# Flying-wing survey drone: product brief

## Who needs it and why
An integrator is equipping one customer's survey site. Two people launch the drone several times a day to photograph ground and watch live video. The site has a launch ramp, a net and battery packs, and the drone must work with all three.

## The product
An unmanned, electric, fixed-wing drone of the flying-wing kind.

## Volume
- 40 a year

## Flight
- 30 minutes per pack, at a mean draw of 120 W, climbs included
- Cruise at 18 m/s, full control up to 25 m/s
- Rated payload 190 g, including the survey camera
- Take-off mass 1.9 kg

## Size
- Span no more than 1.35 m
- Comes apart with hand tools into a case of 1.0 × 0.65 × 0.30 m inside

## What it must fit
- **Ramp:** a bungee with a 25 mm ring of wire up to 4 mm; peak pull 110 N; the drone leaves at 17 m/s
- **Battery:** 14.8 V, 5 Ah, 96 × 47 × 48 mm, 500 g, XT60 plug
- **Survey camera:** 105 g, 40 × 40 × 30 mm, four M3 threads on a 30 mm square, lens 24 mm across and 37 mm long, looking straight down
- **Live video:** a 19 mm micro camera with a clear view ahead

## Landing and environment
- Lands in the net or on short grass, with shocks of 15 g
- Parts that wear on the ground can be changed on the finished aircraft
- Outdoors, −10 to +30 °C, light rain

## Handling
- The motor can be cut off from outside, by hand, at least 0.5 m from the propeller, while the controls stay live
- Pictures and flight logs are read over one USB-C lead, with the camera in place
- Fitting a different payload must not upset the balance

## Design

## What the ramp, the net and the pack demand

The pack holds 14.8 V × 5 Ah = 74 Wh. Half an hour at 120 W takes 60 Wh, so the pack suffices if the mean draw holds.

I size the structure for 2.25 kg (22 N), my estimate with cables, although the brief asks for 1.9 kg. The load cases are:

- **Launch:** 110 N on one hook. 110 / 2.25 = 49 m/s², so the pack pushes aft with 24 N.
- **Landing:** 18 g, a fifth above the brief. The pack then pulls with 0.5 × 18 × 9.81 = 88 N.
- **Pull-up at 25 m/s:** with a stall at 12.6 m/s, the wing can make (25 / 12.6)², or about 4 times the weight: 88 N.

## A wing that flies when the ring drops

| Choice | Taken | Alternative | Why the alternative loses |
|---|---|---|---|
| Planform | Cropped delta, 1.20 m, 0.36 m² | Slender wing, 1.35 × 0.20 m, 0.27 m² | Only 17 mm thick at the same 8.5% section, with its lift centred 338 mm out instead of 229 mm |
| Propeller | Behind the tail | On the nose | Stands in the video camera's view and meets the net first |
| Shells | Sintered nylon | Laminate | Lighter, but needs a mould for each shell, with ribs and collars added later; the wings must bear that price after all, to bring the mass down |
| Motor seat | Silicone bushes | Hard seat | Estimated resonance below 170 Hz, inside the running range |

With a lift coefficient of 0.63, the delta stalls at √(2 × 22 / (1.225 × 0.36 × 0.63)) = 12.6 m/s. That leaves 35% at 17 m/s. Its deep inner part also houses the servos and joiners.

The section is symmetric, without twist or dihedral, so one outer panel turned over serves both sides. Two elevons give pitch and roll. Three fixed fins give yaw stability, and the lower two are also the rear landing feet.

## Balance by foam layers

The balance point is set near x = 430 mm from the nose. That is 12 mm ahead of the wing's mean quarter-chord point, only 3% of the 353 mm mean chord; flying wings usually keep 5 to 10%, and the nose takes some of it away, while the lower fins give some back. The neutral point must be worked out before release, and the pack's place with it. The pack hangs in the nose under a plywood tray, between foam layers and a sliding stop. One 8 mm layer moves the balance by 8 × 0.5 / 2.25 = 1.8 mm. The survey camera sits at x = 428, so a change of payload there hardly shifts the trim. Laminate wings will shift it: 250 g less, centred some 115 mm behind the balance point, moves that point 0.25 × 115 / 2.0 = 14 mm forward. The two layers still free give back only 4 mm, so the pack's place must be worked out anew with those wings.

With a single foam layer the front strap carries nearly the whole pack. At 18 g a 3 mm tray would then see 88 × 16 / (20.6 × 3² / 6) = 46 MPa, against roughly 40 for good plywood. Even 15 g would give 38 MPa, too close for the part that holds a lithium pack. The tray is therefore 4 mm thick, which brings 46 MPa down to 46 × 3² / 4² = 26 MPa for about 5 g more.

## Wings that come off and may shrink

Each wing slides onto two carbon tubes, 8 and 12 mm across, and is held by one M3 screw from below. In the pull-up each wing carries 44 N, centred 229 mm out, which makes 10 N m. The 12 × 10 mm tube has a section modulus of 88 mm³, so it sees 115 MPa even if it works alone. That is modest for carbon tube, which bears 500 MPa or more along its fibres.

Each wing is two panels, to fit the printer. The main tube runs 68 mm past their splice. Nylon shrinks more than carbon: over 337 mm and 40 K, about 1.5 mm. Sleeves are therefore bonded at the root only, and each tube has 2 mm of end float.

## Elevon torque

The elevon's chord runs from 70 to 30 mm over 445 mm. At 25 m/s and 20°, the hinge moment is about 383 Pa × 0.022 m² × 0.05 m × 0.28 = 0.12 N m. The servo gives 0.45 N m at stall. Through a 17 mm arm and a 19 mm horn that becomes 0.50 N m, with 0.17 N m lasting.

The elevon's nose is round about the hinge, so its 0.8 mm gap stays even through the throw. Four bought hinge points carry it.

## A drive that must not shake the tail

A 2814 outrunner turns an 8 × 6 inch folding propeller directly. Full throttle asks 0.24 N m at 13,900 rpm, against 0.20 lasting and 0.30 peak, so it is for short climbs only. Cruise needs about a quarter of that torque. The shaft bolts to the motor's bell and runs in the motor's own two bearings.

The motor sits on an aluminium cup that hangs on three bushes. I estimate critical speeds near 70 and 320 Hz, either side of the 116 to 232 Hz running range. Cooling air enters a grilled inlet on the right side, passes the speed controller, then goes through the motor or round its cup.

A stopped blade pointing down would clear flat ground by only about 9 mm. The blades therefore fold aft once the motor is braked.

## Hook, skids and fins

The hook stands under the nose frame. Its throat is 4.5 mm wide and open aft, so the ring drops out when the line goes slack.

Two hollow skids stand on body frames at x = 250 and 300, with screwed wear shoes. They keep the hatch about 10 mm off the ground. Each fin has an 8 mm carbon spar running to the corner that touches down, and one screw releases it.

## Materials and processes at 40 a year

| Pieces | Material | Process | What it asks of the shape |
|---|---|---|---|
| Body, tail, hatch, wing panels and elevons (these two in glass laminate before release), fins, covers | PA12 | Sintered, painted | 0.8 mm skins (servo and satellite covers 1.2 mm), ways out for the powder |
| Skid shoes, battery stop and slider | PA12 | Sintered, bare | Simple solid forms |
| Motor mount | Aluminium 6061-T6 | Turned, milled | Round cup, open at one end |
| Propeller shaft | Aluminium 7075-T6 | Turned, drilled | H7 pilot bore |
| Elevon horns | Aluminium 6061-T6 | Laser-cut, tapped | Flat, 2 mm |
| Pushrods | Stainless steel 304 | Wire, rolled threads | Straight |
| Tray, bulkhead, floor, rails | Plywood | Laser-cut, varnished | Flat, joined by tenons |
| Battery pad, buffers | Foam | Laser-cut | Flat |
| Survey window | Acrylic | Laser-cut | Flat disc |
| Pitot and static tubes | Brass C260 | Sawn | Plain tube |
| Power board | FR4 | Etched, placed, coated | Hangs under the floor |

Joiners, sleeves, fin spars and splice pins are bought carbon tube. The motor, propeller, servos, ball links, hinges, radios and sensors are bought too.

## Leads and hoses

The equipment floor is wired on the bench. It is 54 mm wide and passes the hatch's 57 mm opening. Servo leads end in keyed sockets at the wing roots, and no lead crosses a moving joint. Two silicone hoses run from the pitot and static tubes to the airspeed sensor.

The two servos are mounted as mirror images, so swapping their plugs on the power board would reverse pitch. The control check before flight would catch that, but a hurried crew can skip it. The left servo's plug and socket on the board therefore have five pins, two of them unused. The right servo's have three, and no other plug there has five.

The arming plug carries the motor current. It stands out of the right side, 608 mm ahead of the propeller.

## Building and servicing

1. Fit inserts, shoes, socket tubes and nose parts to the forebody, then the battery tray.
2. Slide motor, mount and shaft into the tail as one, then screw on the tail.
3. Lift in the equipment floor and plug its leads from below.
4. Build the wings, slide them on and lock them. Fit the battery, hatch, fins, propeller and, last, the arming plug.

A battery change means undoing two hatch screws, the stop's clamp screw, two straps and the plug. With the hatch off, the USB-C socket faces the user.

## Check against the brief

| Target | Verdict |
|---|---|
| 40 a year | Met: under one a week, so one set of moulds serves the laminate wings, and no other piece needs any unless the mass still to be shed calls for it; not costed |
| 1.9 kg | Missed: about 2.25 kg estimated; sintered skins make the wings some 250 g heavier than glass laminate (0.61 m² with the elevons, at 0.8 against about 0.4 kg/m²). The wings must become glass laminate, at the price of moulds (carbon would blind the satellite receiver in the left one), and the rest of the drone must shed another 100 g, or 185 g with the full payload; where is still to be worked out |
| 30 minutes at 120 W | Energy met with a warm pack, 60 of 74 Wh; not shown at −10 °C, so the pack's cold capacity must be asked for, and the pack warmed before flight if that is under 60 Wh; draw to be tested |
| 18 m/s cruise | To be tested |
| Control at 25 m/s | Torque met on estimate, 0.12 against 0.17 N m; to be flown |
| 190 g payload | To be tested; anything beyond the 105 g camera adds to a drone already overweight |
| Span 1.35 m | Met: 1.20 m |
| Case | Met with the fins off: body 887 mm with blades folded, wings about 560 × 514 mm, stacked 134 + 2 × 45 = 224 mm high |
| Ramp | Ring fits; launch to be tested. If the bungee is set for 1.9 kg, the same energy gives 15.6 m/s, so the 17 m/s is missed until the drone is down to that mass |
| Pack and cameras | Met: the 47 mm pack passes the 57 mm opening, the 24 mm lens a 25 mm hole amid screws on a 30 mm square, and the 19 mm camera has a 19.4 mm seat behind the nose dome |
| 15 g landings | Tray sized for 18 g, 26 of about 40 MPa; skids and fins still need their sums, for a tail-first touch too; to be tested with the 4 mm tray, above all with the pack fully forward |
| Wear parts | Met: one screw a fin, two a shoe |
| −10 to +30 °C, light rain | To be tested: drains and a baffle, but no seal at the shaft |
| Motor cut-off | Met: 608 mm, servos stay live |
| One USB-C lead | Met, with the hatch off |
| Balance with another payload | Met at the camera's place, 2 mm from the balance point |

The other weak spots:

- The motor may reach 105 to 115 °C at full throttle on a 30 °C day. Its maker must state what windings and magnets bear; if that is less, full throttle needs a time limit or the outlets must grow.
- The critical speeds are estimates. Two blades also shake the drive twice a turn, which meets 320 Hz at 160 turns a second, inside the running range; that response must be worked out, and the bushes changed if it is too strong.
- The fin tips have no wear shoes.
- The model below still has sintered wings. It must not be released until its mass is down to 1.9 kg.

design.py (build123d, millimetres) builds the pieces and their assembly, and ends with product, the parts list, where each made piece names the folder of its shop programs. Part 1 of 3:

FILE: design.py
"""Flying wing survey drone: electric pusher, two elevons, three fixed fins.

Airframe pieces have their origin at the nose: x aft, y to the right wing, z up.
"""
import math
from functools import cache

from build123d import *


AXIS_HEIGHT = 111  # the body's axis above the tips of the lower fins
SIDES = (1, -1)  # right, left
WALL = 0.8
GAP = 0.2  # between printed pieces
BOND = 0.3  # play of a bonded seat, on the diameter

# Body: two ellipsoids (centre, half length, radius) that meet at the seam
SEAM = 598
FORE = (352, 352, 61)
TAIL = (620, 168, 44)
TAIL_END = 783  # the tip is open for the propeller shaft
STATIC_X, STATIC_ANGLE = 610, 45  # static port, upper left

# Wing and fin: rows of (span, leading edge, chord, thickness, trailing edge's thickness)
WING = ((0, 174, 517, 44, 4), (600, 645, 87, 10, 2.5))
HALF_SPAN = WING[1][0]
SPLICE = 330  # each wing is two panels, to fit the printer
FIN = ((0, 590, 179, 21, 5), (188, 797, 57, 9, 3.5))
FIN_TIP_SLANT = 7
FIN_ANGLES = (90, 215, 325)  # about x, from the right wing
NOTCH = ((783, 31), (780, 58), (783, 86), (792, 109), (809, 126), (831, 135))

# Fasteners: ISO 10642 heads and heat-set inserts
M2_CLEAR, M3_CLEAR = 2.4, 3.4
HEAD_RATIO = 2.24  # countersunk head over thread
INSERT_WALL = 0.5
BOSS_D, BOSS_H = 8, 8
PAD = 2.6  # thickness under a flush M3 screw
SUNK = 0.2

# Belly hatch, frames and what they carry
BELLY = 270  # about x, from the right wing
HATCH_X, HATCH_W, LIP = (86, 544), 64, 3.5
HATCH_SCREWS, HATCH_WEB, HATCH_RIBS, DRAIN_D, DRAIN_ANGLE = (93, 537), 3, (140, 180, 220, 260), 3, 4
MAGNET_D, MAGNET_H, MAGNET_Y, MAGNET_Z = 6, 3, 23.5, -46
FRAME_T, FRAME_DEPTH, SKID_FRAME_DEPTH, HANGER_T = 1, 4, 10, 2
NOSE_FRAME, TRAY_FRAME, SKID_FRAME, MID_FRAME, BAY_FRAME, AFT_FRAME = 61, 138, 250, 300, 460, 525
PLY, DECK_W, DECK_SCREW_Y = 3, 54, 20
TRAY_X, TRAY_Z, TRAY_T, TRAY_SCREWS = (NOSE_FRAME + HANGER_T / 2 + GAP, SKID_FRAME), 25, 4, (TRAY_FRAME, SKID_FRAME - 6)
TRAY_TOP = TRAY_Z + TRAY_T
CROWN_Z, CROWN_T, CROWN_BLEND = TRAY_TOP + 0.5, 1.6, 14
TRAY_NOSE_W, TRAY_TAPER, TRAY_TENON = 30, 35, 16
BULKHEAD_W, BULKHEAD_R = 48, 33
SHELF_X, SHELF_T = SKID_FRAME + 4, 1.2
FLOOR_X, FLOOR_Z, FLOOR_SCREWS = (305.5, 520), -17, (312, 513)
FLOOR_TOP = FLOOR_Z + PLY
RAIL_L, RAIL_H, RAIL_T, TENON_L, TENON_PITCH, TENONS = 202, 8, 2, 12, 45, 5
LANE_Y = 28  # cables pass the battery here

# Right side of the body: cooling inlet, arming socket and safety button
INLET_X, INLET_W, INLET_DEPTH, INLET_ANGLE = (100, 160), (12, 38), 13, -16
GRILLE_BAR, GRILLE_PITCH, GRILLE_BARS, BAFFLE_X = 1, 3.9, 9, 172
ARMING_X, ARMING_PANEL, ARMING_FLANGE, ARMING_SCREWS, ARMING_DEPTH = 192, 3.4, (34, 14, 3), 25, 14  # XT60E panel socket
LOOP_D, LOOP_WIRE = 20, 4.5  # the arming plug's jumper takes a finger
BUTTON_X, BUTTON_ANGLE = 228, 20
BUTTON_D, BUTTON_WELL, BUTTON_SUNK, BUTTON_PANEL, BUTTON_L = 7, 15, 8.5, 4, 19  # M7 panel switch

# Skids
SKID_Y, SKID_W, SKID_ROOT, SKID_WALL = 37, 7, (47, -36), 1  # the root is where the outer wall starts: y, z
SKID_HEEL, SKID_Z, SKID_TILT, SKID_L, SKID_RAMP = MID_FRAME + HANGER_T / 2, -70, 4.3, 51, 28  # the sole lies in one plane with the fins' tips
SHOE_W, SHOE_T, SHOE_SCREWS, SHOE_SUNK = 8, 3, (8, 39), 1

# Launch: a bungee draws it off a ramp at 17 m/s; it stalls at 12.6 and is not thrown. The hook is under the nose frame
BUNGEE_PULL = 110  # newtons; the hook lies 5 degrees below the balance point, and the pull holds the nose at that angle to the line
HOOK_W, HOOK_L, HOOK_T, HOOK_RAMP, HOOK_THROAT, HOOK_LAND = 6, 12, 5, 32, 4.5, 1  # for a ring of 25, of wire to 4

# Nose camera and pitot
DOME_D, DOME_H, DOME_SKIRT = 16, 3, 1.5
CAMERA_W, CAMERA_X, NOSE_LENS_D, CAMERA_GRIP = 19, 24, 12, 4.5  # micro camera standard: 19 wide, M2 at the sides
AIR_TUBE_D, AIR_TUBE_BORE = 3, 2
PITOT_X, PITOT_Z, PITOT_L, STATIC_L = 3, -14.5, 30, 14

# Power and avionics
BATTERY, BATTERY_PAD, BATTERY_PAD_X, PAD_NOTCH = (96, 47, 48), 2, (84, 166), 10
BUFFER, BUFFERS = (44, 44, 8), 3  # one to five layers set the balance, 1.8 a layer; three put it at 430
BATTERY_X = TRAY_X[0] + PLY + BUFFERS * BUFFER[2] + BATTERY[0] / 2
STOP_X, STOP, STOP_T, STOP_SCREW, STOP_TRAVEL = BATTERY_X + BATTERY[0] / 2, (20, 24, 24), 2, 12, (-18, 20)
SLIDER = (14, 10, 5.5)
STRAP_W, STRAP_T, STRAP_X = 20, 1.5, (TRAY_FRAME - 16, TRAY_FRAME + 16)
BOARD, BOARD_CORNER, BOARD_X, BOARD_HOLES, STANDOFF = (76, 50, 1.6), 3, 368, (68, 42), 8
BOARD_Z = FLOOR_Z - STANDOFF  # it hangs under the floor, parts downward
XT60_W, XT60_T, XT60_PITCH, XT60_L, XT60_ENGAGED = 15.6, 8.2, 7.2, 16, 7.5  # XT60 plug standard
BATTERY_INLET, INLET_PIN_HOLE = (-22, 8), 2.7  # places on the board
ARMING_PADS, ESC_PADS, WIRE_HOLE = ((4, 15), (12, 15)), ((24, 16), (24, 3)), 3
BOARD_PLUGS = {"video": (-25, -20.5), "controller": (-10, -20.5), "right servo": (6, -20.5), "throttle": (17, -20.5), "left servo": (33, -9)}
SERVO_PORT = (4.5, 2, 6)  # a servo's socket on the board, with its plug: depth, pitch of the pins, height
ESC, ESC_X, ESC_STRAP_W = (52, 28, 11), 486, 12
CONTROLLER_X, CONTROLLER_W, CONTROLLER_HOLES = 478, 36, 30.5  # 30.5 stack standard
DAMPER_D, DAMPER_H, DAMPER_WALL, DAMPER_NECK, DAMPER_BARB = 9, 10, 0.5, 1.4, 0.6  # four put the controller at 49 Hz; the shaft runs at 116 to 232
CONTROLLER_PORTS = {"receiver": (-8, -9), "camera": (-8, 0), "telemetry": (-8, 9), "button": (8, -9), "airspeed": (8, -3), "satellite": (8, 3), "data": (8, 9), "power": (0, 14)}
LOOM_Y, LOOM_SOCKET, LOOM_PLUG, LOOM_WAYS = 20.2, (16, 5.6, 5), (14, 4, 8), {"satellite": -5, "airspeed": 0, "button": 5}
SURVEY_X, SURVEY, SURVEY_HOLES, SURVEY_PORT, LENS_D, LENS_L = 428, (40, 40, 30), 30, (12, 3), 24, 37
WINDOW_D, WINDOW_T, WINDOW_Z = 30, 1, -56.5
DATA_X, DATA, DATA_SCREWS, DATA_PORTS, SURVEY_DATA_PORT = 453.5, (8, 26, 10), 19, {"camera": (0, -5), "controller": (0, 5)}, (12, -7)
USB_MOUTH, USB_SHELL, USB_DEPTH, USB_TONGUE = (8.34, 2.56), 0.3, 6.2, (6.7, 0.7, 4.5)  # USB-C receptacle standard
SATELLITE_AT, SATELLITE = (359, 157, -11.5), (28, 28, 9)  # in the left wing, 130 or more from the motor current
SATELLITE_COVER, SATELLITE_SCREWS, SATELLITE_SOCKET_X = (36, 52), 42, 325
VIDEO_AT, VIDEO = (276, 11), (36, 16, 5)
RECEIVER_AT, RECEIVER = (335, -12), (26, 16, 5)
TELEMETRY_AT, TELEMETRY = (352, 11), (42, 20, 7)
AIRSPEED_AT, AIRSPEED, AIRSPEED_PORT, AIRSPEED_NIPPLES = (276, -11), (20, 16, 6), (7, 3), ((-6, -3), (0, -3))
GRIP = 0.02  # a plug is so much tighter than its socket, on each side
PORT_H = 4  # JST GH socket with its plug

# Wing joint: (x, joiner's diameter, the rib at which it ends)
RIBS = (125, 190, 265, 398, 465, 532)
FRONT_JOINER, MAIN_JOINER = (390, 8, RIBS[1]), (550, 12, RIBS[3])
JOINERS = (FRONT_JOINER, MAIN_JOINER)
JOINER_WALL, JOINER_PLAY, SLEEVE_WALL, SLEEVE_END = 1, 0.1, 0.5, RIBS[0]
JOINER_FLOAT = 2  # at each end: at -20 C the nylon shrinks 1.5 of it away
WEB_SHARE, RIB_RIM = 0.25, 3
PIN_D, PIN_BORE, PIN_L, SPLICE_PIN_X = 6, 4, 48, 600
LOCK_X, LOCK_Y, LUG, LUG_Z = MID_FRAME, 70, (12, 19, 8), -15
SOCKET_X, SOCKET, PLUG, PIN_PITCH = 572, (11, 5.5, 10), (8, 2.6, 14), 2.54  # three pins; the satellite receiver has a fourth

# Elevons: stations run outward along the hinge
HINGE_X, HINGE_Y, HINGE_SWEEP = 630, 130, 9
ELEVON_L, ELEVON_THROW, COVE_GAP, COVE_LIP, END_GAP = 445, 20, 0.8, 4.5, 2
HINGES, HINGE_LEG_D, HINGE_LEG_L, HINGE_EYE, HINGE_FLOAT = (25, 120, 271, 420), 3, 20, 4.4, 1  # the float takes up the scatter of the prints' lengths
SERVO_X, SERVO_STATION, SERVO_Z = -58, 90, -2
SERVO_L, SERVO_W, SERVO_UP, SERVO_DOWN, SERVO_END = 22.8, 12.2, 6.8, 15.9, 6.1
SERVO_EARS, SERVO_EAR_T, SERVO_EAR_PITCH, SERVO_COLLAR, SPLINE_D, SPLINE_TOP = 32.3, 2.5, 27.8, 4, 4.8, 13.8
SERVO_MID = SERVO_END - SERVO_L / 2
ARM_R, ARM_T, ARM_TOP = 17, 2, 15
HORN_R, HORN_T, HORN_TAB, HORN_TOP = ARM_R - SERVO_Z, 2, (4, 22), 2
HORN_STATION = SERVO_STATION + ARM_TOP - HORN_T / 2
BALL_D, BALL_L, LINK_L, LINK_THREAD = 4.8, 6, 15, 7
PUSHROD_D, PUSHROD_WIRE, PUSHROD_THREAD, PUSHROD_L = 2, 1.8, 11, -SERVO_X - 2 * (LINK_L - LINK_THREAD)
LINK_STATION = SERVO_STATION + ARM_TOP + BALL_L / 2
COVER_AT, COVER_W, COVER_T, COVER_SCREWS, COVER_PAD = (-51, 91), 50, 1.2, 40, 2

# Tail joint and drive
SPIGOT_R, SPIGOT_L, SPIGOT_FLAT, TAIL_SCREW_ANGLES = 42, 12, 41, (0, 180, 270)
SPIGOT_PLAY = 0.3
TAIL_SCREW_X = SEAM - SPIGOT_L / 2
RING_X, RING_T = 711, 1.5
SPAR_X, SPAR_SWEEP, SPAR_D, SPAR_BORE, SPAR_ENDS, SPAR_FRAMES, SPAR_FRAME_T = 680, 42, 8, 6, (-23, 177), (667, 681), 1.6  # the ends lie along the spar, from the tail's skin; the inner one is clear of the motor's way out
PEG_X, PEG_D, PEG_L, PEG_SLOT, FIN_SOLE = 714, 6, 11, 1.2, 2.5
TANG_X, TANG, TANG_PLAY, TANG_SCREW, TANG_SEAT, KEY_WELL = 654, (5, 9, 16), 0.5, 11, 7.5, 6.2
TANG_SIDES = (-1, 1, -1)  # the upper fin is screwed from the right, the lower two from below
GROMMET_R, GROMMET_ANGLE, GROMMET_HOLE, GROMMET_D, LEAD_SLOT = 28.3, 60, 10, 13, 6.5
OUTLET_X, OUTLET, OUTLET_PITCH, OUTLET_BAR_T = 758, (28, 6), 8, 2.4
DUCT_GAP, SHAFT_GAP = 0.8, 2.5  # round the mount's cup and the shaft; a landing of 18 g sways them by 0.4 and 1.2
MOTOR_X, MOTOR_D, MOTOR_H, MOTOR_BASE, MOTOR_SHAFT, MOTOR_STUB = 727, 35, 34, 4, 5, 6
MOTOR_HOLES = ((9.5, 0), (-9.5, 0), (0, 12.5), (0, -12.5))  # 19 x 25 cross standard
MOUNT_D, MOUNT_WALL, MOUNT_FLANGE, MOUNT_END, MOUNT_EYE = 38, 1.2, 2, 2.5, 9
BUSH_D, BUSH_HOLE, BUSH_BORE, BUSH_LIP, BUSH_CAP = 10, 7, 5, 2, 0.8  # three put the drive's criticals at 70 and 320 Hz; the shaft runs at 116 to 232
BUSH_L = MOUNT_FLANGE + 2 * BUSH_LIP
MOUNT_X = RING_X - BUSH_LIP - MOUNT_FLANGE
MOUNT_L = MOTOR_X - MOUNT_X
MOUNT_ANGLES = (30, 150, 270)
MOUNT_CIRCLE, MOUNT_LOBE, MOUNT_RIM, MOUNT_BLEND, VENT_D, VENT_R = 25, 6, 21, 4, BUSH_HOLE, 12
SHAFT_X = MOTOR_X + MOTOR_H
ADAPTER_D, ADAPTER_T, ADAPTER_CIRCLE, ADAPTER_SCREW, ADAPTER_CLEAR, ADAPTER_TAP = 20, 2.5, 7.5, 2.5, 2.9, 3.8  # four M2.5 on the bell
STEM_D, PILOT_D, PILOT_L, PILOT_DRILL, PILOT_DEPTH, TOMMY_D = 9, MOTOR_SHAFT, 8, 4.8, 20, 2.5
PROP_X, PROP_D, PROP_PITCH, PROP_HUB, PROP_BORE, PROP_PARKED = 800, 203, 152, 8, 6, 325
FOLD_R, FOLD, YOKE, BLADE_ROOT, BLADE_PIN = 15, 90, (40, 14), (8, 8, 6), 3
SHAFT_SEAT = PROP_X - PROP_HUB / 2 - SHAFT_X
SHAFT_L, SHAFT_THREAD, TOMMY_AT = SHAFT_SEAT + PROP_HUB + 9, 11, SHAFT_SEAT - 6
BREAK, MOUTH, THREAD_LEAD = 0.5, 0.3, 0.8  # chamfers

UP = (Align.CENTER, Align.CENTER, Align.MIN)
DOWN = (Align.CENTER, Align.CENTER, Align.MAX)
HINGE = Plane((HINGE_X, HINGE_Y, 0)).rotated((0, 0, -HINGE_SWEEP))


# ---------------------------------------------------------------- outer forms


def hull_radius(x):
    centre, half, radius = FORE if x <= SEAM else TAIL
    return radius * math.sqrt(1 - ((x - centre) / half) ** 2)


def meridian(ellipsoid, inset):
    """One ellipsoid's outline from its tip to the seam, inset square to the skin."""
    centre, half, radius = ellipsoid
    tip, seam = math.pi if ellipsoid is FORE else 0, math.acos((SEAM - centre) / half)
    points = []
    for k in range(32):
        turn = tip + (seam - tip) * k / 32
        normal = Vector(radius * math.cos(turn), 0, -half * math.sin(turn)).normalized()
        points.append(Vector(centre + half * math.cos(turn), 0, -radius * math.sin(turn)) - normal * inset)
    return Edge.make_spline([*points, Vector(SEAM, 0, inset - hull_radius(SEAM))], parameters=list(range(33)))


@cache
def hull(inset, *ellipsoids):
    """The body's solid, or one end of it, inset from the skin."""
    edges = [meridian(ellipsoid, inset) for ellipsoid in ellipsoids]
    if len(edges) == 1:
        edges.append(Edge.make_line((SEAM, 0, 0), edges[0] @ 1))
    outline = Wire([*edges, Edge.make_line(edges[0] @ 0, edges[1] @ 0)])
    return Solid.revolve(Face(outline), 360, Axis.X)


def radial(x, radius, angle):
    """A plane that faces away from the body's axis, at an angle from the right wing."""
    way = Vector(0, 1, 0).rotate(Axis.X, angle)
    return Plane(Vector(x, 0, 0) + way * radius, x_dir=(1, 0, 0), z_dir=way)


def on_skin(x, angle=BELLY):
    """A plane on the body's skin, facing out."""
    slope, out = hull_radius(x + 0.5) - hull_radius(x - 0.5), radial(x, hull_radius(x), angle)
    return Plane(out.origin, x_dir=out.x_dir + out.z_dir * slope, z_dir=out.z_dir - out.x_dir * slope)


def across(y):
    """A sketch plane across the span: its x is the chord, its y is up, it faces inward."""
    return Plane.XZ.offset(-y)


def row_at(rows, y):
    """Leading edge, chord, thickness and trailing edge's thickness at a span."""
    return [a + (b - a) * y / rows[1][0] for a, b in zip(rows[0][1:], rows[1][1:])]


def skin_point(rows, y, share):
    """The upper skin at a share of the chord: a NACA four-digit section with a blunt end."""
    nose, chord, thick, edge = row_at(rows, y)
    naca = 0.2969 * share**0.5 - 0.126 * share - 0.3516 * share**2 + 0.2843 * share**3 - 0.1036 * share**4
    return Vector(nose + chord * share, y, 5 * thick * naca + edge / 2 * share)


def half_depth(x, y):
    nose, chord, *_ = row_at(WING, y)
    return skin_point(WING, y, min(max((x - nose) / chord, 0), 1)).Z


def aerofoil(rows, y, inset):
    """The section at a span, inset square to the swept skin."""
    last, upper = 1 - 1.2 * inset / row_at(rows, y)[1], []
    for k in range(19):
        share = last * (k / 18) ** 2
        point = skin_point(rows, y, share)
        along = skin_point(rows, y, share + 1e-9) - point
        normal = Vector(-along.Z, 0, along.X).normalized() if k else Vector(-1, 0, 0)
        sweep = normal.dot(skin_point(rows, y + 1, share) - point)
        upper.append(point - normal * inset * math.hypot(1, sweep))
    ways = [Vector(0, 0, upper[1].Z), upper[-1] - upper[-2]]
    top = Edge.make_spline(upper, ways, parameters=list(range(19)), scale=False)
    bottom = top.mirror(Plane.XY)
    return Wire([top, Edge.make_line(top @ 1, bottom @ 1), bottom])


@cache
def blade(rows, start, end, inset=0):
    """A wing or fin between two spans."""
    return Solid.make_loft([aerofoil(rows, y, inset) for y in (start, end)], ruled=True)


def countersink(d, clear, depth):
    """The seat of an ISO 10642 screw whose head lies at the current place."""
    CounterSinkHole(clear / 2, HEAD_RATIO * d / 2, depth, counter_sink_angle=90)


# ---------------------------------------------------------------- body


def sleeve_d(joiner):
    return joiner[1] + JOINER_PLAY + 2 * SLEEVE_WALL


def collar_bore(joiner, y):
    """The radius of a wing's collar: round the sleeve near the root, and round the bare joiner beyond it."""
    return (sleeve_d(joiner) + BOND) / 2 if y <= SLEEVE_END else joiner[1] / 2 + GAP


def hatch_prism(grow, top=-22):
    """The hatch's outline, standing through the belly."""
    with BuildPart() as prism:
        with BuildSketch(Plane.XY.offset(top)), Locations((sum(HATCH_X) / 2, 0)):
            SlotOverall(HATCH_X[1] - HATCH_X[0] + 2 * grow, HATCH_W + 2 * grow)
        extrude(amount=-50)
    return prism.part


# Insert bosses inside the body: (x, y, z of the seat, the frame that carries it)
ROOF_BOSSES = [(x, side * DECK_SCREW_Y, TRAY_TOP, frame) for x, frame in zip(TRAY_SCREWS, (TRAY_FRAME, SKID_FRAME)) for side in SIDES]
FLOOR_BOSSES = [(x, side * DECK_SCREW_Y, FLOOR_TOP, frame) for x, frame in zip(FLOOR_SCREWS, (MID_FRAME, AFT_FRAME)) for side in SIDES]
HATCH_SEATS = [on_skin(x) for x in HATCH_SCREWS]
TAIL_SEATS = [radial(TAIL_SCREW_X, SPIGOT_FLAT + PAD + SUNK, angle) for angle in TAIL_SCREW_ANGLES]
WING_SOCKETS = [radial(SOCKET_X, hull_radius(SOCKET_X) - 1, angle) for angle in (0, 180)]
SATELLITE_SOCKET = radial(SATELLITE_SOCKET_X, hull_radius(SATELLITE_SOCKET_X) - 1, 180)
ROOT_SOCKETS = [*[(seat, SOCKET[0]) for seat in WING_SOCKETS], (SATELLITE_SOCKET, SOCKET[0] + PIN_PITCH)]
WING_LOCK = Plane((LOCK_X, LOCK_Y, LUG_Z), x_dir=(1, 0, 0), z_dir=(0, 0, -1))
BUTTON_SEAT = on_skin(BUTTON_X, BUTTON_ANGLE).offset(-BUTTON_SUNK)
ARMING_SEAT = on_skin(ARMING_X, 0)
ARMING_BOLTS = [ARMING_SEAT.shift_origin(ARMING_SEAT.from_local_coords((side * ARMING_SCREWS / 2, 0))) for side in SIDES]
CAMERA_SEAT = radial(CAMERA_X, CAMERA_W / 2 + CAMERA_GRIP, 0)
HOOK_SEAT = on_skin(NOSE_FRAME)
SOLES = [Plane((SKID_HEEL, side * SKID_Y, SKID_Z), x_dir=(-1, 0, 0), z_dir=(0, 0, -1)).rotated((0, SKID_TILT, 0)) for side in SIDES]  # their x runs forward
SHOE_SEATS = [sole.shift_origin(sole.from_local_coords((x, 0))) for sole in SOLES for x in SHOE_SCREWS]


def inlet_wedge(grow):
    """The sunk cooling inlet: a ramp that widens aft to a grille"""
    (front, back), (narrow, wide) = INLET_X, INLET_W
    with BuildPart() as wedge:
        with BuildSketch(Plane.XY.offset(-30)):
            Polygon((front - 3 * grow, -narrow / 2 - grow), (back, -wide / 2 - grow), (back, wide / 2 + grow), (front - 3 * grow, narrow / 2 + grow), align=None)
            if not grow:
                with Locations((back, 0)), GridLocations(0, GRILLE_PITCH, 1, GRILLE_BARS):
                    Rectangle(4, GRILLE_BAR, mode=Mode.SUBTRACT)
        extrude(amount=-40)
        low, high = Vector(front, 0, grow - hull_radius(front)), Vector(back, 0, grow + INLET_DEPTH - hull_radius(back))
        split(bisect_by=Plane(low, z_dir=(high - low).cross(Vector(0, 1, 0))), keep=Keep.BOTTOM)
    return wedge.part.rotate(Axis.X, INLET_ANGLE - BELLY)


def skids(inset):
    """Two keels beside the hatch, each a ramp and a sole between two frames, or their hollows"""
    inner, outer, rise = SKID_Y - SKID_W / 2 + inset, SKID_Y + SKID_W / 2 - inset, 40
    toe = SKID_L + rise / math.tan(math.radians(SKID_RAMP)) - 4 * inset
    heel, sole = HANGER_T * bool(inset), -1.5 * inset
    with BuildPart() as keels:
        with BuildSketch(Plane.YZ.offset(SKID_HEEL + 2)):
            Polygon((inner, SKID_Z - 1), (outer, SKID_Z - 1), (SKID_ROOT[0] - inset, SKID_ROOT[1]), (SKID_ROOT[0] - inset, -20), (inner, -20), align=None)
            mirror(about=Plane.YZ)
        extrude(amount=-toe - 10)
        with BuildSketch(Plane(SOLES[0].origin, x_dir=SOLES[0].x_dir, z_dir=(0, 1, 0))):
            Polygon((heel, -sole), (SKID_L - inset, -sole), (toe, rise), (heel, rise), align=None)
        extrude(amount=2 * FORE[2], both=True, mode=Mode.INTERSECT)
    return keels.part


def skid_rooms():
    with BuildPart() as room:
        add(skids(SKID_WALL))
        add(hull(-0.1, FORE), mode=Mode.SUBTRACT)
        with Locations((SKID_FRAME, 0, 0)):
            Box(FRAME_T, 3 * FORE[2], 3 * FORE[2], mode=Mode.SUBTRACT)
        with Locations(*SHOE_SEATS):
            Box(SKID_W, 2 * SKID_W, 5.5, align=DOWN, mode=Mode.SUBTRACT)
    return room.part


def launch_hook():
    """A keel with a throat that is open aft: the bungee's ring drops out once the line goes slack"""
    height = HOOK_LAND + HOOK_THROAT + HOOK_T
    with BuildPart() as hook:
        with BuildSketch(Plane(HOOK_SEAT.origin, x_dir=HOOK_SEAT.x_dir, z_dir=-HOOK_SEAT.y_dir)):
            Polygon((-HOOK_RAMP, -3), (HOOK_L, -3), (HOOK_L, height), (-HOOK_T, height), align=None)
            fillet(vertices().group_by(Axis.Y)[-1], 4)
            with Locations((HOOK_L, HOOK_LAND + HOOK_THROAT / 2)):
                SlotCenterToCenter(2 * HOOK_L, HOOK_THROAT, mode=Mode.SUBTRACT)
        extrude(amount=HOOK_W / 2, both=True)
        chamfer([edge for face in hook.faces().filter_by(Axis.Y) for edge in face.edges()], BREAK)
    return hook.part


def frame_opening(x):
    """The hole in a ring frame. The two that carry the battery are closed above its tray"""
    with BuildSketch() as opening:
        Circle(hull_radius(x) - (SKID_FRAME_DEPTH if x in (SKID_FRAME, MID_FRAME) else FRAME_DEPTH))
        if x in (TRAY_FRAME, SKID_FRAME):
            with Locations((0, CROWN_Z)):
                Rectangle(2 * FORE[2], FORE[2], align=(Align.CENTER, Align.MIN), mode=Mode.SUBTRACT)
            fillet(vertices().group_by(Axis.Y)[-1], CROWN_BLEND)
    return opening.sketch


def forebody_room():
    """The hollow of the forebody, less the frames and bosses that stand in it"""
    with BuildPart() as room:
        add(hull(WALL, FORE))
        add(hatch_prism(2) - hull(2 * WALL + 2 * GAP, FORE), mode=Mode.SUBTRACT)  # land round the hatch
        for x in (TRAY_FRAME, SKID_FRAME, MID_FRAME, FRONT_JOINER[0], BAY_FRAME, AFT_FRAME, MAIN_JOINER[0]):
            with BuildSketch(Plane.YZ.offset(x)):
                Circle(FORE[2] + 1)
                add(frame_opening(x), mode=Mode.SUBTRACT)
            extrude(amount=(CROWN_T if x == TRAY_FRAME else FRAME_T) / 2, both=True, mode=Mode.SUBTRACT)
        for x in (MID_FRAME, AFT_FRAME):  # cross bar and two hangers for the floor
            with BuildSketch(Plane.YZ.offset(x)):
                with Locations((0, FLOOR_TOP + BOSS_H / 2)):
                    Rectangle(2 * FORE[2], BOSS_H)
                with Locations((0, FLOOR_TOP + FORE[2] / 2 + 12)), GridLocations(2 * DECK_SCREW_Y, 0, 2, 1):
                    Rectangle(4, FORE[2] + 16)
                if x == MID_FRAME:  # two struts lead the skids' load into the cross bar
                    with Locations((0, FLOOR_TOP - 20)), GridLocations(2 * SKID_Y - SKID_W + 30, 0, 2, 1):
                        Rectangle(30, 42)
            extrude(amount=HANGER_T / 2, both=True, mode=Mode.SUBTRACT)
        with BuildSketch(Plane.YZ.offset(NOSE_FRAME)):  # the battery bulkhead bears on this frame
            Circle(FORE[2])
            Circle(BULKHEAD_W / 2 - 1, mode=Mode.SUBTRACT)
            SlotCenterToCenter(2 * (LANE_Y - 1), 8, mode=Mode.SUBTRACT)
        extrude(amount=HANGER_T / 2, both=True, mode=Mode.SUBTRACT)
        with Locations(HOOK_SEAT):  # this rib ties the launch hook to that frame and to the hatch's front web
            Box(HOOK_RAMP + 8, CROWN_T, 6, align=DOWN, mode=Mode.SUBTRACT)
        for x, y, z, frame in ROOF_BOSSES + FLOOR_BOSSES:
            with Locations((x, y, z)):  # the pair that bears the battery stands in its frame and runs up into the skin
                Cylinder(BOSS_D / 2, FORE[2] if x == frame else BOSS_H, align=UP, mode=Mode.SUBTRACT)
            if x != frame:
                with Locations(((x + frame) / 2, y, z)):
                    Box(abs(frame - x), BOSS_D - 2 if frame == SKID_FRAME else 1.2, BOSS_H, align=UP, mode=Mode.SUBTRACT)
        with Locations(*[((TRAY_SCREWS[1] + SHELF_X + 3) / 2, side * DECK_SCREW_Y, TRAY_TOP) for side in SIDES]):  # the rear pair and the shelf hang on these webs
            Box(SHELF_X + 3 - TRAY_SCREWS[1], 1.2, FORE[2], align=UP, mode=Mode.SUBTRACT)
        with Locations(((SHELF_X + MID_FRAME) / 2, 0, TRAY_TOP)):  # shelf for the video transmitter and the airspeed sensor
            Box(MID_FRAME - SHELF_X, 2 * DECK_SCREW_Y + 2, SHELF_T, align=UP, mode=Mode.SUBTRACT)
        for seat, way in zip(HATCH_SEATS, (-1, 1)):  # three webs carry each hatch screw's boss
            with Locations(seat.offset(-BOSS_H - 1)):
                Box(HATCH_WEB, 2 * FORE[2], 12, align=UP, mode=Mode.SUBTRACT)
                with Locations((8 * way, 0)):
                    Box(16, HANGER_T, 12, align=UP, mode=Mode.SUBTRACT)
        for joiner in JOINERS:  # collars for the socket tubes
            with Locations(*[radial(joiner[0], hull_radius(joiner[0]) - 7, angle) for angle in (0, 180)]):
                Cylinder(sleeve_d(joiner) / 2 + 1.5, 10, align=UP, mode=Mode.SUBTRACT)
        for seat, length in ROOT_SOCKETS:
            with Locations(seat.offset(2 - SOCKET[2])):
                Box(length + 2.4, SOCKET[1] + 2.4, 14, align=UP, mode=Mode.SUBTRACT)
        add(inlet_wedge(1), mode=Mode.SUBTRACT)
        with Locations(radial(TRAY_FRAME, hull_radius(TRAY_FRAME) - INLET_DEPTH, INLET_ANGLE)):  # the tray's frame runs on behind the inlet
            Box(CROWN_T, 2 * FORE[2], 20, align=UP, mode=Mode.SUBTRACT)
        with Locations(radial(BAFFLE_X, hull_radius(INLET_X[1]) - INLET_DEPTH - 1, INLET_ANGLE)):  # drops run down this baffle to the hatch's drains
            Box(FRAME_T, INLET_W[1] + 4, 20, align=UP, mode=Mode.SUBTRACT)
        with Locations(ARMING_SEAT.offset(-ARMING_PANEL)):
            Box(ARMING_FLANGE[0] + 2, ARMING_FLANGE[1] + 2, 6, align=UP, mode=Mode.SUBTRACT)
        with Locations(BUTTON_SEAT.offset(-BUTTON_PANEL)):
            Cylinder(BUTTON_WELL / 2 + 1, 15, align=UP, mode=Mode.SUBTRACT)
        with Locations(Plane.YZ):  # seats of the dome and the pitot tube
            Cylinder(DOME_D, 8, align=UP, mode=Mode.SUBTRACT)
            with Locations((0, PITOT_Z)):
                Cylinder(AIR_TUBE_D, CAMERA_X, align=UP, mode=Mode.SUBTRACT)
        with Locations(Plane.YZ.offset(CAMERA_X)):  # the nose camera's frame and the boss of its screw
            Cylinder(FORE[2], SHELF_T, mode=Mode.SUBTRACT)
        with Locations(radial(CAMERA_X, CAMERA_W / 2 - 1, 0)):
            Cylinder(BOSS_D / 2, 20, align=UP, mode=Mode.SUBTRACT)
        with Locations(Plane.YZ.offset(SEAM - SPIGOT_L)):  # collar for the tail's spigot
            Cylinder(FORE[2], SPIGOT_L + 1, align=UP, mode=Mode.SUBTRACT)
    return room.part


def spigot_outline(grow, play=0):
    """The tail's spigot: round, with a flat at each screw, which centres it and lets it in one way."""
    with BuildSketch() as outline:
        Circle(SPIGOT_R + grow - play)
        for angle in TAIL_SCREW_ANGLES:
            with Locations(Rot(0, 0, angle) * Pos(SPIGOT_FLAT + grow + 5, 0)):
                Rectangle(10, 30, mode=Mode.SUBTRACT)
    return outline.sketch


def wing_lug():
    with BuildPart() as lug:
        with Locations((LOCK_X, LOCK_Y + LUG[0] / 2, LUG_Z)):
            Box(*LUG, align=(Align.CENTER, Align.MAX, Align.MIN))
        chamfer(lug.faces().sort_by(Axis.Y)[-1].edges(), 1)
        with Locations(WING_LOCK):
            Hole(1.5 + INSERT_WALL)
    return lug.part


def make_forebody():
    with BuildPart() as body:
        add(hull(0, FORE))
        add(skids(0))
        add(launch_hook())
        add(forebody_room(), mode=Mode.SUBTRACT)
        # Skids
        add(skid_rooms(), mode=Mode.SUBTRACT)
        with Locations(*SHOE_SEATS):
            Hole(1 + INSERT_WALL, 6)
        with Locations(*[(x, side * (SKID_Y + 1), -45) for x in (SKID_FRAME - 8, SKID_FRAME + 25) for side in SIDES]):  # the powder runs out here
            Cylinder(2.2, 10, mode=Mode.SUBTRACT)
        # Hatch opening with its rebate, screw bosses and magnet seats
        add(hatch_prism(0) - hull(WALL + GAP, FORE), mode=Mode.SUBTRACT)
        opening = hatch_prism(-LIP)
        for seat, keep in zip(HATCH_SEATS, (1, -1)):
            opening = opening.split(Plane(seat.origin, z_dir=seat.x_dir * keep).offset(HATCH_WEB / 2 + GAP))
        add(opening, mode=Mode.SUBTRACT)
        with Locations(*[seat.offset(-WALL - 2 * GAP) for seat in HATCH_SEATS]):
            Cylinder(BOSS_D / 2 + 2, BOSS_H + 1, align=DOWN)
        with Locations(*HATCH_SEATS):
            Cylinder(BOSS_D / 2 + 0.6, PAD + SUNK, align=DOWN, mode=Mode.SUBTRACT)
            Cylinder(1.5 + INSERT_WALL, 12, align=DOWN, mode=Mode.SUBTRACT)
        for side in SIDES:
            with Locations((MID_FRAME, side * (MAGNET_Y + 6), MAGNET_Z)):
                Box(3, 12, MAGNET_H + 1.5, align=UP)
            with Locations((MID_FRAME, side * MAGNET_Y, MAGNET_Z)):
                Cylinder(MAGNET_D / 2 + 1.5, MAGNET_H + 1.5, align=UP)
                Cylinder((MAGNET_D + BOND) / 2, MAGNET_H, align=UP, mode=Mode.SUBTRACT)
        with Locations(*[boss[:3] for boss in ROOF_BOSSES + FLOOR_BOSSES]):
            Cylinder(1.5 + INSERT_WALL, BOSS_H - 1.5, align=UP, mode=Mode.SUBTRACT)
        # Wing joint: a lug reaches into each wing, and is screwed from below
        for joiner in JOINERS:
            with Locations(radial(joiner[0], 0, 0)):
                Cylinder((sleeve_d(joiner) + BOND) / 2, 3 * FORE[2], mode=Mode.SUBTRACT)
        for side in SIDES:
            add(wing_lug().mirror(Plane.XZ) if side < 0 else wing_lug())
        for seat, length in ROOT_SOCKETS:
            with Locations(seat):
                Box(length + BOND, SOCKET[1] + BOND, 2 * SOCKET[2] + 2, mode=Mode.SUBTRACT)
        # Nose dome, camera and pitot tube
        with Locations(Plane.YZ):
            Cylinder((DOME_D + BOND) / 2, DOME_H + DOME_SKIRT, align=UP, mode=Mode.SUBTRACT)
            Cylinder(NOSE_LENS_D / 2 + 0.6, 9, align=UP, mode=Mode.SUBTRACT)
            with Locations((0, PITOT_Z)):
                Cylinder((AIR_TUBE_D + BOND) / 2, PITOT_L, align=UP, mode=Mode.SUBTRACT)
        with Locations((CAMERA_X, -GAP, 0)):
            Box(12, CAMERA_W + 2 * GAP, CAMERA_W + 2 * GAP, mode=Mode.SUBTRACT)
        with Locations(CAMERA_SEAT.offset(10)):
            CounterBoreHole(M2_CLEAR / 2, 2.2, 10, 16)
        # Cooling inlet, arming socket and safety button
        add(inlet_wedge(0), mode=Mode.SUBTRACT)
        extrude(ARMING_SEAT * plug_outline(-GAP), amount=ARMING_PANEL + 1, both=True, mode=Mode.SUBTRACT)
        with Locations(*[bolt.offset(-SUNK) for bolt in ARMING_BOLTS]):
            countersink(3, M3_CLEAR, 5)
        with Locations(BUTTON_SEAT.offset(BUTTON_SUNK)):
            CounterBoreHole(BUTTON_D / 2 + GAP, BUTTON_WELL / 2, BUTTON_SUNK, BUTTON_SUNK + BUTTON_PANEL + 1)
        # Tail joint: its screws lie under the wing roots and the belly
        with BuildSketch(Plane.YZ.offset(SEAM)):
            add(spigot_outline(0))
        extrude(amount=-SPIGOT_L - 0.5, mode=Mode.SUBTRACT)
        with Locations(*[seat.offset(-SUNK) for seat in TAIL_SEATS]):
            countersink(3, M3_CLEAR, 5)
    return body.part


def make_skid_shoe():
    """The wear strip under a skid; its screws lie deep, so that it wears first"""
    with BuildPart() as shoe:
        with BuildSketch(Plane.XZ):
            Polygon((0, 0), (SKID_L, 0), (SKID_L, 0.8), (SKID_L - 4, SHOE_T), (1, SHOE_T), (0, SHOE_T - 1), align=None)
        extrude(amount=SHOE_W / 2, both=True)
        with Locations(*[(x, 0, SHOE_T - SHOE_SUNK) for x in SHOE_SCREWS]):
            countersink(2, M2_CLEAR, SHOE_T)
    return shoe.part


def on_board(u, v, height=0):
    """A place on the power board, in the airframe."""
    return Vector(BOARD_X + u, -v, BOARD_Z - BOARD[2] - height)


def make_hatch():
    """Belly hatch with its ribs, drains and the survey window"""
    with BuildPart() as room:
        add(hull(WALL, FORE))
        for x in HATCH_RIBS:
            with BuildSketch(Plane.YZ.offset(x)):
                Rectangle(DECK_W, 2 * FORE[2])
                Circle(hull_radius(x) - FRAME_DEPTH - WALL, mode=Mode.SUBTRACT)
            extrude(amount=FRAME_T / 2, both=True, mode=Mode.SUBTRACT)
        with Locations(*[(MID_FRAME, side * MAGNET_Y, MAGNET_Z) for side in SIDES]):
            Cylinder(MAGNET_D / 2 + 1.5, 20, align=DOWN, mode=Mode.SUBTRACT)
        with Locations((SURVEY_X, 0, WINDOW_Z + WINDOW_T + 0.5)):
            Cylinder(WINDOW_D / 2 + 1.5, 10, align=DOWN, mode=Mode.SUBTRACT)
        with Locations(*[seat.offset(-PAD - SUNK) for seat in HATCH_SEATS]):
            Cylinder(BOSS_D / 2, 5, align=UP, mode=Mode.SUBTRACT)
    with BuildPart() as hatch:
        add(hull(0, FORE) & hatch_prism(-2 * GAP))
        add(room.part, mode=Mode.SUBTRACT)
        with Locations(*[(MID_FRAME, side * MAGNET_Y, MAGNET_Z) for side in SIDES]):
            Cylinder((MAGNET_D + BOND) / 2, MAGNET_H, align=DOWN, mode=Mode.SUBTRACT)
        with Locations((SURVEY_X, 0, WINDOW_Z)):
            Cylinder(WINDOW_D / 2 + GAP, 5, align=UP, mode=Mode.SUBTRACT)
            Cylinder(WINDOW_D / 2 - 2, 10, mode=Mode.SUBTRACT)
        with Locations(*[on_skin(x, BELLY + side * DRAIN_ANGLE) for x in (*HATCH_RIBS, FORE[0]) for side in SIDES]):
            Hole(DRAIN_D / 2, 2)
        with Locations(*[seat.offset(-SUNK) for seat in HATCH_SEATS]):
            countersink(3, M3_CLEAR, 4)
    return hatch.part


STATIC_PORT = radial(STATIC_X, hull_radius(STATIC_X), 180 - STATIC_ANGLE)
MOUNT_BOLTS = [radial(RING_X, MOUNT_CIRCLE, angle).origin for angle in MOUNT_ANGLES]
GROMMET_AT = radial(RING_X, GROMMET_R, GROMMET_ANGLE).origin


def along_spar(x, step=0, angle=0):
    """A plane that faces along a fin's spar, a step out from where that line leaves the tail's skin at x."""
    out = Vector(0, 1, 0).rotate(Axis.Z, -SPAR_SWEEP).rotate(Axis.X, angle)
    return Plane(radial(x, hull_radius(x), angle).origin + out * step, x_dir=Vector(0, 0, 1).rotate(Axis.X, angle), z_dir=out)


def across_tang(angle=0, side=1):
    """A plane in the middle of a fin's tang that faces along its screw, toward the head."""
    spot = along_spar(TANG_X, -TANG_SCREW, angle)
    return Plane(spot.origin, x_dir=spot.z_dir, z_dir=spot.x_dir * side)


FIN_SEATS = [across_tang(angle, side).offset(TANG_SEAT) for angle, side in zip(FIN_ANGLES, TANG_SIDES)]
DUCT_R, DUCT_L = MOUNT_D / 2 + DUCT_GAP, MOTOR_X - RING_X


def fin_frames():
    """The spars' sockets, tied by two frames and three ribs; the motor and its mount pass between them"""
    with BuildPart() as frames:
        for x in SPAR_FRAMES:
            with BuildSketch(Plane.YZ.offset(x)):
                Circle(TAIL[2])
                for angle in MOUNT_ANGLES:
                    radius = 12 if angle == BELLY else 19  # deepest between the fins that it lands on
                    with Locations(Rot(0, 0, angle) * Pos(MOUNT_CIRCLE + MOUNT_LOBE + (1 if angle == BELLY else 4) - radius, 0)):
                        Circle(radius, mode=Mode.SUBTRACT)
            extrude(amount=SPAR_FRAME_T / 2, both=True)
        for angle in FIN_ANGLES:
            with Locations(along_spar(SPAR_X, SPAR_ENDS[0] - 5, angle)):
                Cylinder(SPAR_D / 2 + 2, 42, align=UP)
            with Locations(radial((SPAR_FRAMES[0] + RING_X) / 2, MOUNT_RIM, angle)):
                Box(RING_X - SPAR_FRAMES[0] + 1, FRAME_T, 25, align=UP)
        with Locations(Plane.YZ.offset(SEAM)):
            Cylinder(MOUNT_RIM + 0.6, TAIL[1], align=UP, mode=Mode.SUBTRACT)
    return frames.part


def outlet_land():
    """The skin is thicker under the bars between the cooling outlets"""
    with BuildPart() as land:
        with Locations(radial(OUTLET_X, 5, BELLY)):
            Box(OUTLET[0] + 6, 2 * OUTLET_PITCH, TAIL[2], align=UP)
        add(hull(OUTLET_BAR_T, TAIL), mode=Mode.SUBTRACT)
    return land.part


def tail_room():
    """The hollow of the tail cone, less its motor ring and fin sockets"""
    with BuildPart() as room:
        add(hull(WALL, TAIL))
        add(fin_frames(), mode=Mode.SUBTRACT)
        with Locations(Plane.YZ.offset(RING_X)):  # the ring is closed: the air must pass through the motor, or down the duct round its cup
            Cylinder(TAIL[2], RING_T, align=UP, mode=Mode.SUBTRACT)
            Cylinder(DUCT_R + WALL, DUCT_L, align=UP, mode=Mode.SUBTRACT)
        with Locations(*[Plane.YZ.offset(RING_X).shift_origin(bolt) for bolt in MOUNT_BOLTS]):
            Cylinder(BOSS_D / 2, BOSS_H, align=UP, mode=Mode.SUBTRACT)
        with Locations(*[radial(RING_X + DUCT_L / 2, MOUNT_D / 2, angle) for angle in MOUNT_ANGLES]):  # a rib ties each boss to duct and skin
            Box(DUCT_L, FRAME_T, 25, align=UP, mode=Mode.SUBTRACT)
            Box(BOSS_H, BOSS_D - 2, BOSS_D / 2, align=(Align.MAX, Align.CENTER, Align.MIN), mode=Mode.SUBTRACT)
        for angle, seat in zip(FIN_ANGLES, FIN_SEATS):  # the pocket of each fin's tang, and the well of its screw
            with Locations(along_spar(TANG_X, -TANG[2] - 1, angle)):
                Box(TANG[0] + 2 * (TANG_PLAY + FRAME_T), TANG[1] + 2 * (TANG_PLAY + FRAME_T), 2 * TANG[2], align=UP, mode=Mode.SUBTRACT)
            with Locations(seat.offset(-TANG_SEAT)):
                Cylinder(KEY_WELL / 2 + FRAME_T, TAIL[2], align=UP, mode=Mode.SUBTRACT)
        add(outlet_land(), mode=Mode.SUBTRACT)
        with Locations(Plane.YZ.offset(TAIL_END - 2)):
            Cylinder(TAIL[2], 20, align=UP, mode=Mode.SUBTRACT)
        with Locations(STATIC_PORT.offset(-6)):
            Cylinder(AIR_TUBE_D, 8, align=UP, mode=Mode.SUBTRACT)
        with Locations(Plane.YZ.offset(SEAM)):
            Cylinder(TAIL[2] + 1, 3, mode=Mode.SUBTRACT)
    return room.part


def stub(d, length):
    with BuildPart() as peg:
        Cylinder(d / 2, length, align=DOWN)
        chamfer(peg.edges().sort_by(Axis.Z)[-1], BREAK)
    return peg.part


def make_tail_cone():
    with BuildPart() as tail:
        add(hull(0, TAIL))
        split(bisect_by=Plane.YZ.offset(TAIL_END), keep=Keep.BOTTOM)
        add(tail_room(), mode=Mode.SUBTRACT)
        with Locations(STATIC_PORT):
            Hole((AIR_TUBE_D + BOND) / 2, 8)
        # Spigot with three insert bosses
        with BuildSketch(Plane.YZ.offset(SEAM)):
            add(spigot_outline(-GAP / 2, SPIGOT_PLAY - GAP / 2))
        extrude(amount=-SPIGOT_L)
        chamfer(tail.faces().sort_by(Axis.X)[0].edges(), 0.4)
        with BuildSketch(Plane.YZ.offset(SEAM + 2)):
            add(spigot_outline(-GAP / 2 - 1.2, SPIGOT_PLAY - GAP / 2))
        extrude(amount=-SPIGOT_L - 2, mode=Mode.SUBTRACT)
        with Locations(*[seat.offset(-PAD - SUNK - GAP / 2) for seat in TAIL_SEATS]):
            Cylinder(BOSS_D / 2, 6, align=DOWN)
            Hole(1.5 + INSERT_WALL, 7)
        # Duct and seats of the motor mount, and the way out for the shaft
        with Locations(Plane.YZ.offset(RING_X)):
            Cylinder(DUCT_R, DUCT_L + 1, align=UP, mode=Mode.SUBTRACT)
        with Locations(*[Plane.YZ.offset(RING_X).shift_origin(bolt) for bolt in MOUNT_BOLTS]):
            Cylinder(1.5 + INSERT_WALL, BOSS_H, align=UP, mode=Mode.SUBTRACT)
        with Locations(Plane(GROMMET_AT, z_dir=(1, 0, 0))):
            Hole(GROMMET_HOLE / 2, 2)
        with Locations(radial(RING_X + DUCT_L / 2, GROMMET_R, GROMMET_ANGLE)):  # the motor's leads ride in through this slot
            Box(DUCT_L + 2, LEAD_SLOT, GROMMET_R, align=DOWN, mode=Mode.SUBTRACT)
        with Locations(Plane.YZ.offset(TAIL_END)):
            Hole(STEM_D / 2 + SHAFT_GAP, 3)
        # Each fin slides into a socket and a pocket and onto a peg; one screw, reached from outside, draws its tang to the pocket's side
        for angle, side, seat in zip(FIN_ANGLES, TANG_SIDES, FIN_SEATS):
            with Locations(along_spar(PEG_X, PEG_L, angle)):
                add(stub(PEG_D, PEG_L + 4))
            with Locations(along_spar(TANG_X, -TANG[2] - 2, angle) * Pos(-side * TANG_PLAY / 2, 0)):
                Box(TANG[0] + TANG_PLAY, TANG[1] + 2 * TANG_PLAY, 2 * TANG[2], align=UP, mode=Mode.SUBTRACT)
            with Locations(seat):
                Cylinder(KEY_WELL / 2, TAIL[2], align=UP, mode=Mode.SUBTRACT)
                Cylinder(M3_CLEAR / 2, 2 * TANG_SEAT, align=DOWN, mode=Mode.SUBTRACT)
            with Locations(along_spar(SPAR_X, SPAR_ENDS[0] - 6, angle)):
                Cylinder((SPAR_D + GAP) / 2, 50, align=UP, mode=Mode.SUBTRACT)
        # Cooling outlets between the lower fins, at the far end of the motor
        with BuildSketch(Plane.XY.offset(-10)), Locations((OUTLET_X, 0)), GridLocations(0, OUTLET_PITCH, 1, 3):
            SlotOverall(*OUTLET)
        extrude(amount=-25, mode=Mode.SUBTRACT)
    return tail.part


def notch_outline(grow):
    """The notch that clears the propeller, open to the rear."""
    curve = Edge.make_spline([Vector(*point) for point in NOTCH])
    points = [curve @ (k / 10) + (curve % (k / 10)).rotate(Axis.Z, 90) * grow for k in range(11)]
    with BuildSketch() as outline:
        with BuildLine():
            Spline(points)
            Polyline(points[-1], points[-1] + (curve % 1) * 40, (points[-1].X + 60, points[0].Y - 10), points[0] - (curve % 0) * 10, points[0])
        make_face()
    return outline.sketch


def fin_solid(inset):
    span, nose = FIN[1][:2]
    tip = Plane((nose, span, 0), z_dir=Vector(0, 1, 0).rotate(Axis.Z, -FIN_TIP_SLANT))
    with BuildPart() as fin:
        add(blade(FIN, 10, span + 2, inset))
        split(bisect_by=tip.offset(-FIN_SOLE * bool(inset)), keep=Keep.BOTTOM)  # the tip is solid, to slide on
        extrude(notch_outline(inset), amount=20, both=True, mode=Mode.SUBTRACT)
        add(hull(-GAP / 2 - inset, TAIL), mode=Mode.SUBTRACT)
    return fin.part


def fin_tang():
    """It reaches into the tail beside the spar; its insert takes the screw from either side"""
    with BuildPart() as tang:
        with Locations(along_spar(TANG_X, -TANG[2])):
            Box(TANG[0], TANG[1], TANG[2] + TANG[1] / 2, align=UP)
        chamfer(tang.faces().sort_by(Axis((0, 0, 0), along_spar(TANG_X).z_dir))[0].edges(), BREAK)
        with Locations(across_tang()):
            Hole(1.5 + INSERT_WALL)
    return tang.part

def make_fin():
    """Its spar runs from the tail to the corner that meets the ground."""
    with BuildPart() as room:  # sleeve and web of the spar, root of the tang, boss of the peg
        add(fin_solid(WALL + 0.05))
        for x, d, length in ((SPAR_X, SPAR_D + BOND + 2 * WALL, SPAR_ENDS[1] - 35), (PEG_X, PEG_D + PEG_SLOT + 2.2, PEG_L)):
            with Locations(along_spar(x, -10)):
                Cylinder(d / 2, length + 10, align=UP, mode=Mode.SUBTRACT)
                Box(30, WALL, length + 9, align=UP, mode=Mode.SUBTRACT)
        with Locations(along_spar(TANG_X)):
            Box(TANG[0], TANG[1], TANG[1], mode=Mode.SUBTRACT)
            Box(30, 2 * WALL, TANG[2], mode=Mode.SUBTRACT)
        with Locations(along_spar(SPAR_X, SPAR_ENDS[1] - 40)):  # at the tip the sleeve fills the section
            Box(30, SPAR_D + BOND + 2 * WALL + 0.2, 70, align=UP, mode=Mode.SUBTRACT)
    with BuildPart() as fin:
        add(fin_solid(0))
        add(room.part, mode=Mode.SUBTRACT)
        add(fin_tang())
        with Locations(along_spar(SPAR_X, -10)):
            Cylinder((SPAR_D + BOND) / 2, SPAR_ENDS[1] + 10, align=UP, mode=Mode.SUBTRACT)
        with BuildSketch(along_spar(PEG_X, -10)):  # the peg only keeps the fin from turning, so its hole is a slot along the chord
            SlotCenterToCenter(PEG_SLOT, PEG_D + BOND, rotation=90)
        extrude(amount=PEG_L + 11, mode=Mode.SUBTRACT)
        # The powder runs out at the root, and across the end of the spar's bore
        with Locations(along_spar(SPAR_X, SPAR_ENDS[1] - 4) * Rot(90, 0, 0)):
            Cylinder(2, SPAR_D + 4, mode=Mode.SUBTRACT)
        with Locations(*[radial(x, hull_radius(x), 0) for x in (735, 755)]):
            Hole(3.5, 5)
        with Locations(along_spar((TANG_X + SPAR_X) / 2)):
            Cylinder(2.2, 10, mode=Mode.SUBTRACT)
    return fin.part


# ---------------------------------------------------------------- wings


def hinge_section(station):
    """Nose radius, chord and trailing edge's half thickness of the elevon."""
    point = HINGE.from_local_coords((0, station, 0))
    behind = [sum(row_at(WING, y)[:2]) for y in (point.Y, point.Y + 1)]
    chord = (behind[0] - point.X) / (HINGE.x_dir.X - HINGE.x_dir.Y * (behind[1] - behind[0]))
    return half_depth(point.X, point.Y), chord, row_at(WING, point.Y)[3] / 2


def along_hinge(station, x=0, z=0):
    """A plane that faces outward along the right hinge."""
    return Plane(HINGE.from_local_coords((x, station, z)), x_dir=HINGE.x_dir, z_dir=HINGE.y_dir)


@cache
def cove(grow):
    """The room of the elevon, with the hollow in which its nose turns"""
    start, length = -END_GAP - grow, ELEVON_L + 2 * (END_GAP + grow)
    with BuildPart() as room:
        with Locations(along_hinge(start)):
            Cone(*[hinge_section(station)[0] + COVE_GAP + grow for station in (0, ELEVON_L)], length, align=UP)
        with Locations(along_hinge(start, -COVE_LIP - grow)):
            Box(100, 40, length, align=(Align.MIN, Align.CENTER, Align.MIN))
    return room.part


def web_x(y):
    return skin_point(WING, y, WEB_SHARE).X


def rib_windows(y, taken=()):
    """Lightening holes along a rib, between the web, the sleeves, the servo lead and the cove"""
    nose, chord, *_ = row_at(WING, y)
    end = HINGE_X + (y - HINGE_Y) * math.tan(math.radians(HINGE_SWEEP)) - 12 if y > HINGE_Y else nose + chord - 45
    posts = [(web_x(y), 2), *taken, *[(joiner[0], sleeve_d(joiner) / 2 + 3) for joiner in JOINERS if y <= joiner[2]]]
    if y < RIBS[2]:
        posts.append((SOCKET_X, 11))
    with BuildSketch() as windows:
        start = nose + 0.03 * chord + 4
        for stop, half in sorted([*posts, (end, 0)]):
            room = stop - half - start
            count = math.ceil(room / 48) if room > 9 else 0
            for k in range(count):
                length, x = room / count - 3, start + (k + 0.5) * room / count
                height = 2 * (min(half_depth(x - length / 3, y), half_depth(x + length / 3, y)) - RIB_RIM)
                with Locations((x, 0)):
                    RectangleRounded(length, height, 0.45 * min(length, height))
            start = max(start, stop + half)
        if y < RIBS[2]:
            with Locations((SOCKET_X, 0)):
                SlotOverall(18, 12)
    return windows.sketch


def hinges_between(start, end):
    return [station for station in HINGES if start < along_hinge(station).origin.Y < end]


def hinge_socket(station):
    """A plane on the right hinge that faces forward, into the wing."""
    return Plane(along_hinge(station).origin, x_dir=(0, 0, 1), z_dir=-HINGE.x_dir)


def panel_room(start, end):
    """The hollow of a wing panel, less its ribs, web, cove wall and collars"""
    with BuildPart() as room:
        add(blade(WING, start + WALL, end - WALL, WALL))
        add(cove(WALL), mode=Mode.SUBTRACT)
        root, tip = Vector(web_x(0), 0, 0), Vector(web_x(HALF_SPAN), HALF_SPAN, 0)
        web = Plane(root, x_dir=tip - root, z_dir=(tip - root).cross(Vector(0, 0, 1)))
        stretch, bays = (tip - root).length / HALF_SPAN, sorted((FORE[2], *RIBS, SPLICE, HALF_SPAN))
        with BuildSketch(web):
            Rectangle((tip - root).length, 60, align=(Align.MIN, Align.CENTER))
            for inner, outer in zip(bays, bays[1:]):
                for share in (0.28, 0.72):
                    y = inner + (outer - inner) * share
                    with Locations((y * stretch, 0)):
                        SlotOverall(27, min(22, 1.1 * half_depth(web_x(y), y)), mode=Mode.SUBTRACT)
        extrude(amount=WALL / 2, both=True, mode=Mode.SUBTRACT)
        for y in (y for y in RIBS if start < y < end):
            with BuildSketch(across(y)):
                Rectangle(800, 60, align=(Align.MIN, Align.CENTER))
                add(rib_windows(y), mode=Mode.SUBTRACT)
            extrude(amount=WALL / 2, both=True, mode=Mode.SUBTRACT)
        for joiner in JOINERS:
            for y in (y for y in (*RIBS, SPLICE) if start <= y <= min(end, joiner[2])):
                with Locations(radial(joiner[0], y - 2, 0)):
                    Cylinder(collar_bore(joiner, y) + 1.2, 8, mode=Mode.SUBTRACT)
            if start < joiner[2] < end:  # the last collar is closed
                with Locations(radial(joiner[0], joiner[2], 0)):
                    Cylinder(collar_bore(joiner, joiner[2]) + 1.2, JOINER_FLOAT + 1, align=UP, mode=Mode.SUBTRACT)
        with Locations(radial(SPLICE_PIN_X, SPLICE, 0)):
            Cylinder(PIN_D / 2 + 1.2, PIN_L + 3, mode=Mode.SUBTRACT)
        for station in hinges_between(start, end):
            with Locations(hinge_socket(station)):
                Box(HINGE_LEG_D + 2.4, HINGE_LEG_D + 2 * HINGE_FLOAT + 2.4, HINGE_LEG_L, align=UP, mode=Mode.SUBTRACT)
                Box(30, WALL, HINGE_LEG_L - 1, align=UP, mode=Mode.SUBTRACT)
    return room.part


def hinge_slot():
    with BuildSketch() as slot:
        RectangleRounded(HINGE_LEG_D + BOND, HINGE_LEG_D + BOND + 2 * HINGE_FLOAT, 1)
    return slot.sketch


def finish_panel(start, end):
    """What both panels share: the cove, the slots in which the hinges are bonded, and the bores of sleeves and pin"""
    add(cove(0), mode=Mode.SUBTRACT)
    for station in hinges_between(start, end):
        extrude(hinge_socket(station) * hinge_slot(), amount=HINGE_LEG_L + 1, mode=Mode.SUBTRACT)
    for joiner in JOINERS:  # a sleeve is glued in the root collar alone; sleeve and joiner slide in the others as the nylon grows and shrinks
        with Locations(radial(joiner[0], 0, 0)):
            Cylinder(collar_bore(joiner, SLEEVE_END), SLEEVE_END + 5, align=UP, mode=Mode.SUBTRACT)
            Cylinder(collar_bore(joiner, joiner[2]), joiner[2] + JOINER_FLOAT, align=UP, mode=Mode.SUBTRACT)
        for y in (y for y in (*RIBS, SPLICE) if start < y <= min(end, joiner[2])):
            with Locations(radial(joiner[0], y - 6, 0)):
                Cone(collar_bore(joiner, y) + BREAK, collar_bore(joiner, y), 3 * BREAK, align=UP, mode=Mode.SUBTRACT)
    with Locations(radial(SPLICE_PIN_X, SPLICE, 0)):
        Cylinder((PIN_D + BOND) / 2, PIN_L + 0.5, mode=Mode.SUBTRACT)
    extrude(across(SPLICE) * rib_windows(SPLICE, [(SPLICE_PIN_X, PIN_D / 2 + 2)]), amount=WALL + 0.1, both=True, mode=Mode.SUBTRACT)


def cover_prism(bay, grow, top=-3):
    """A cover's outline, standing through the lower skin."""
    place, (length, width), _ = bay
    with BuildPart() as prism:
        with BuildSketch(place.offset(top)):
            RectangleRounded(length + 2 * grow, width + 2 * grow, 5 + grow)
        extrude(amount=-20)
    return prism.part


def under_wing(point, square=False):
    """A plane on the right wing's lower skin that faces straight down, or square to the skin."""
    x, y, depth = point[0], point[1], half_depth(point[0], point[1])
    slope = (depth - half_depth(x + 1, y), depth - half_depth(x, y + 1)) if square else (0, 0)
    return Plane((x, y, -depth), z_dir=(*slope, -1))


# Bays in the wing's underside: (place, size, seats of the screws)
COVER_SEATS = [under_wing(tuple(HINGE.from_local_coords((COVER_AT[0] + a * COVER_SCREWS / 2, COVER_AT[1] + b * COVER_SCREWS / 2)))) for a in SIDES for b in SIDES]
SATELLITE_SEATS = [under_wing((SATELLITE_AT[0], SATELLITE_AT[1] + side * SATELLITE_SCREWS / 2), square=True) for side in SIDES]
SERVO_BAY = (HINGE.shift_origin(HINGE.from_local_coords(COVER_AT)), (COVER_W, COVER_W), COVER_SEATS)
SATELLITE_BAY = (Plane((*SATELLITE_AT[:2], 0)), SATELLITE_COVER, SATELLITE_SEATS)
ROOT = 30  # the lofts start inside the body
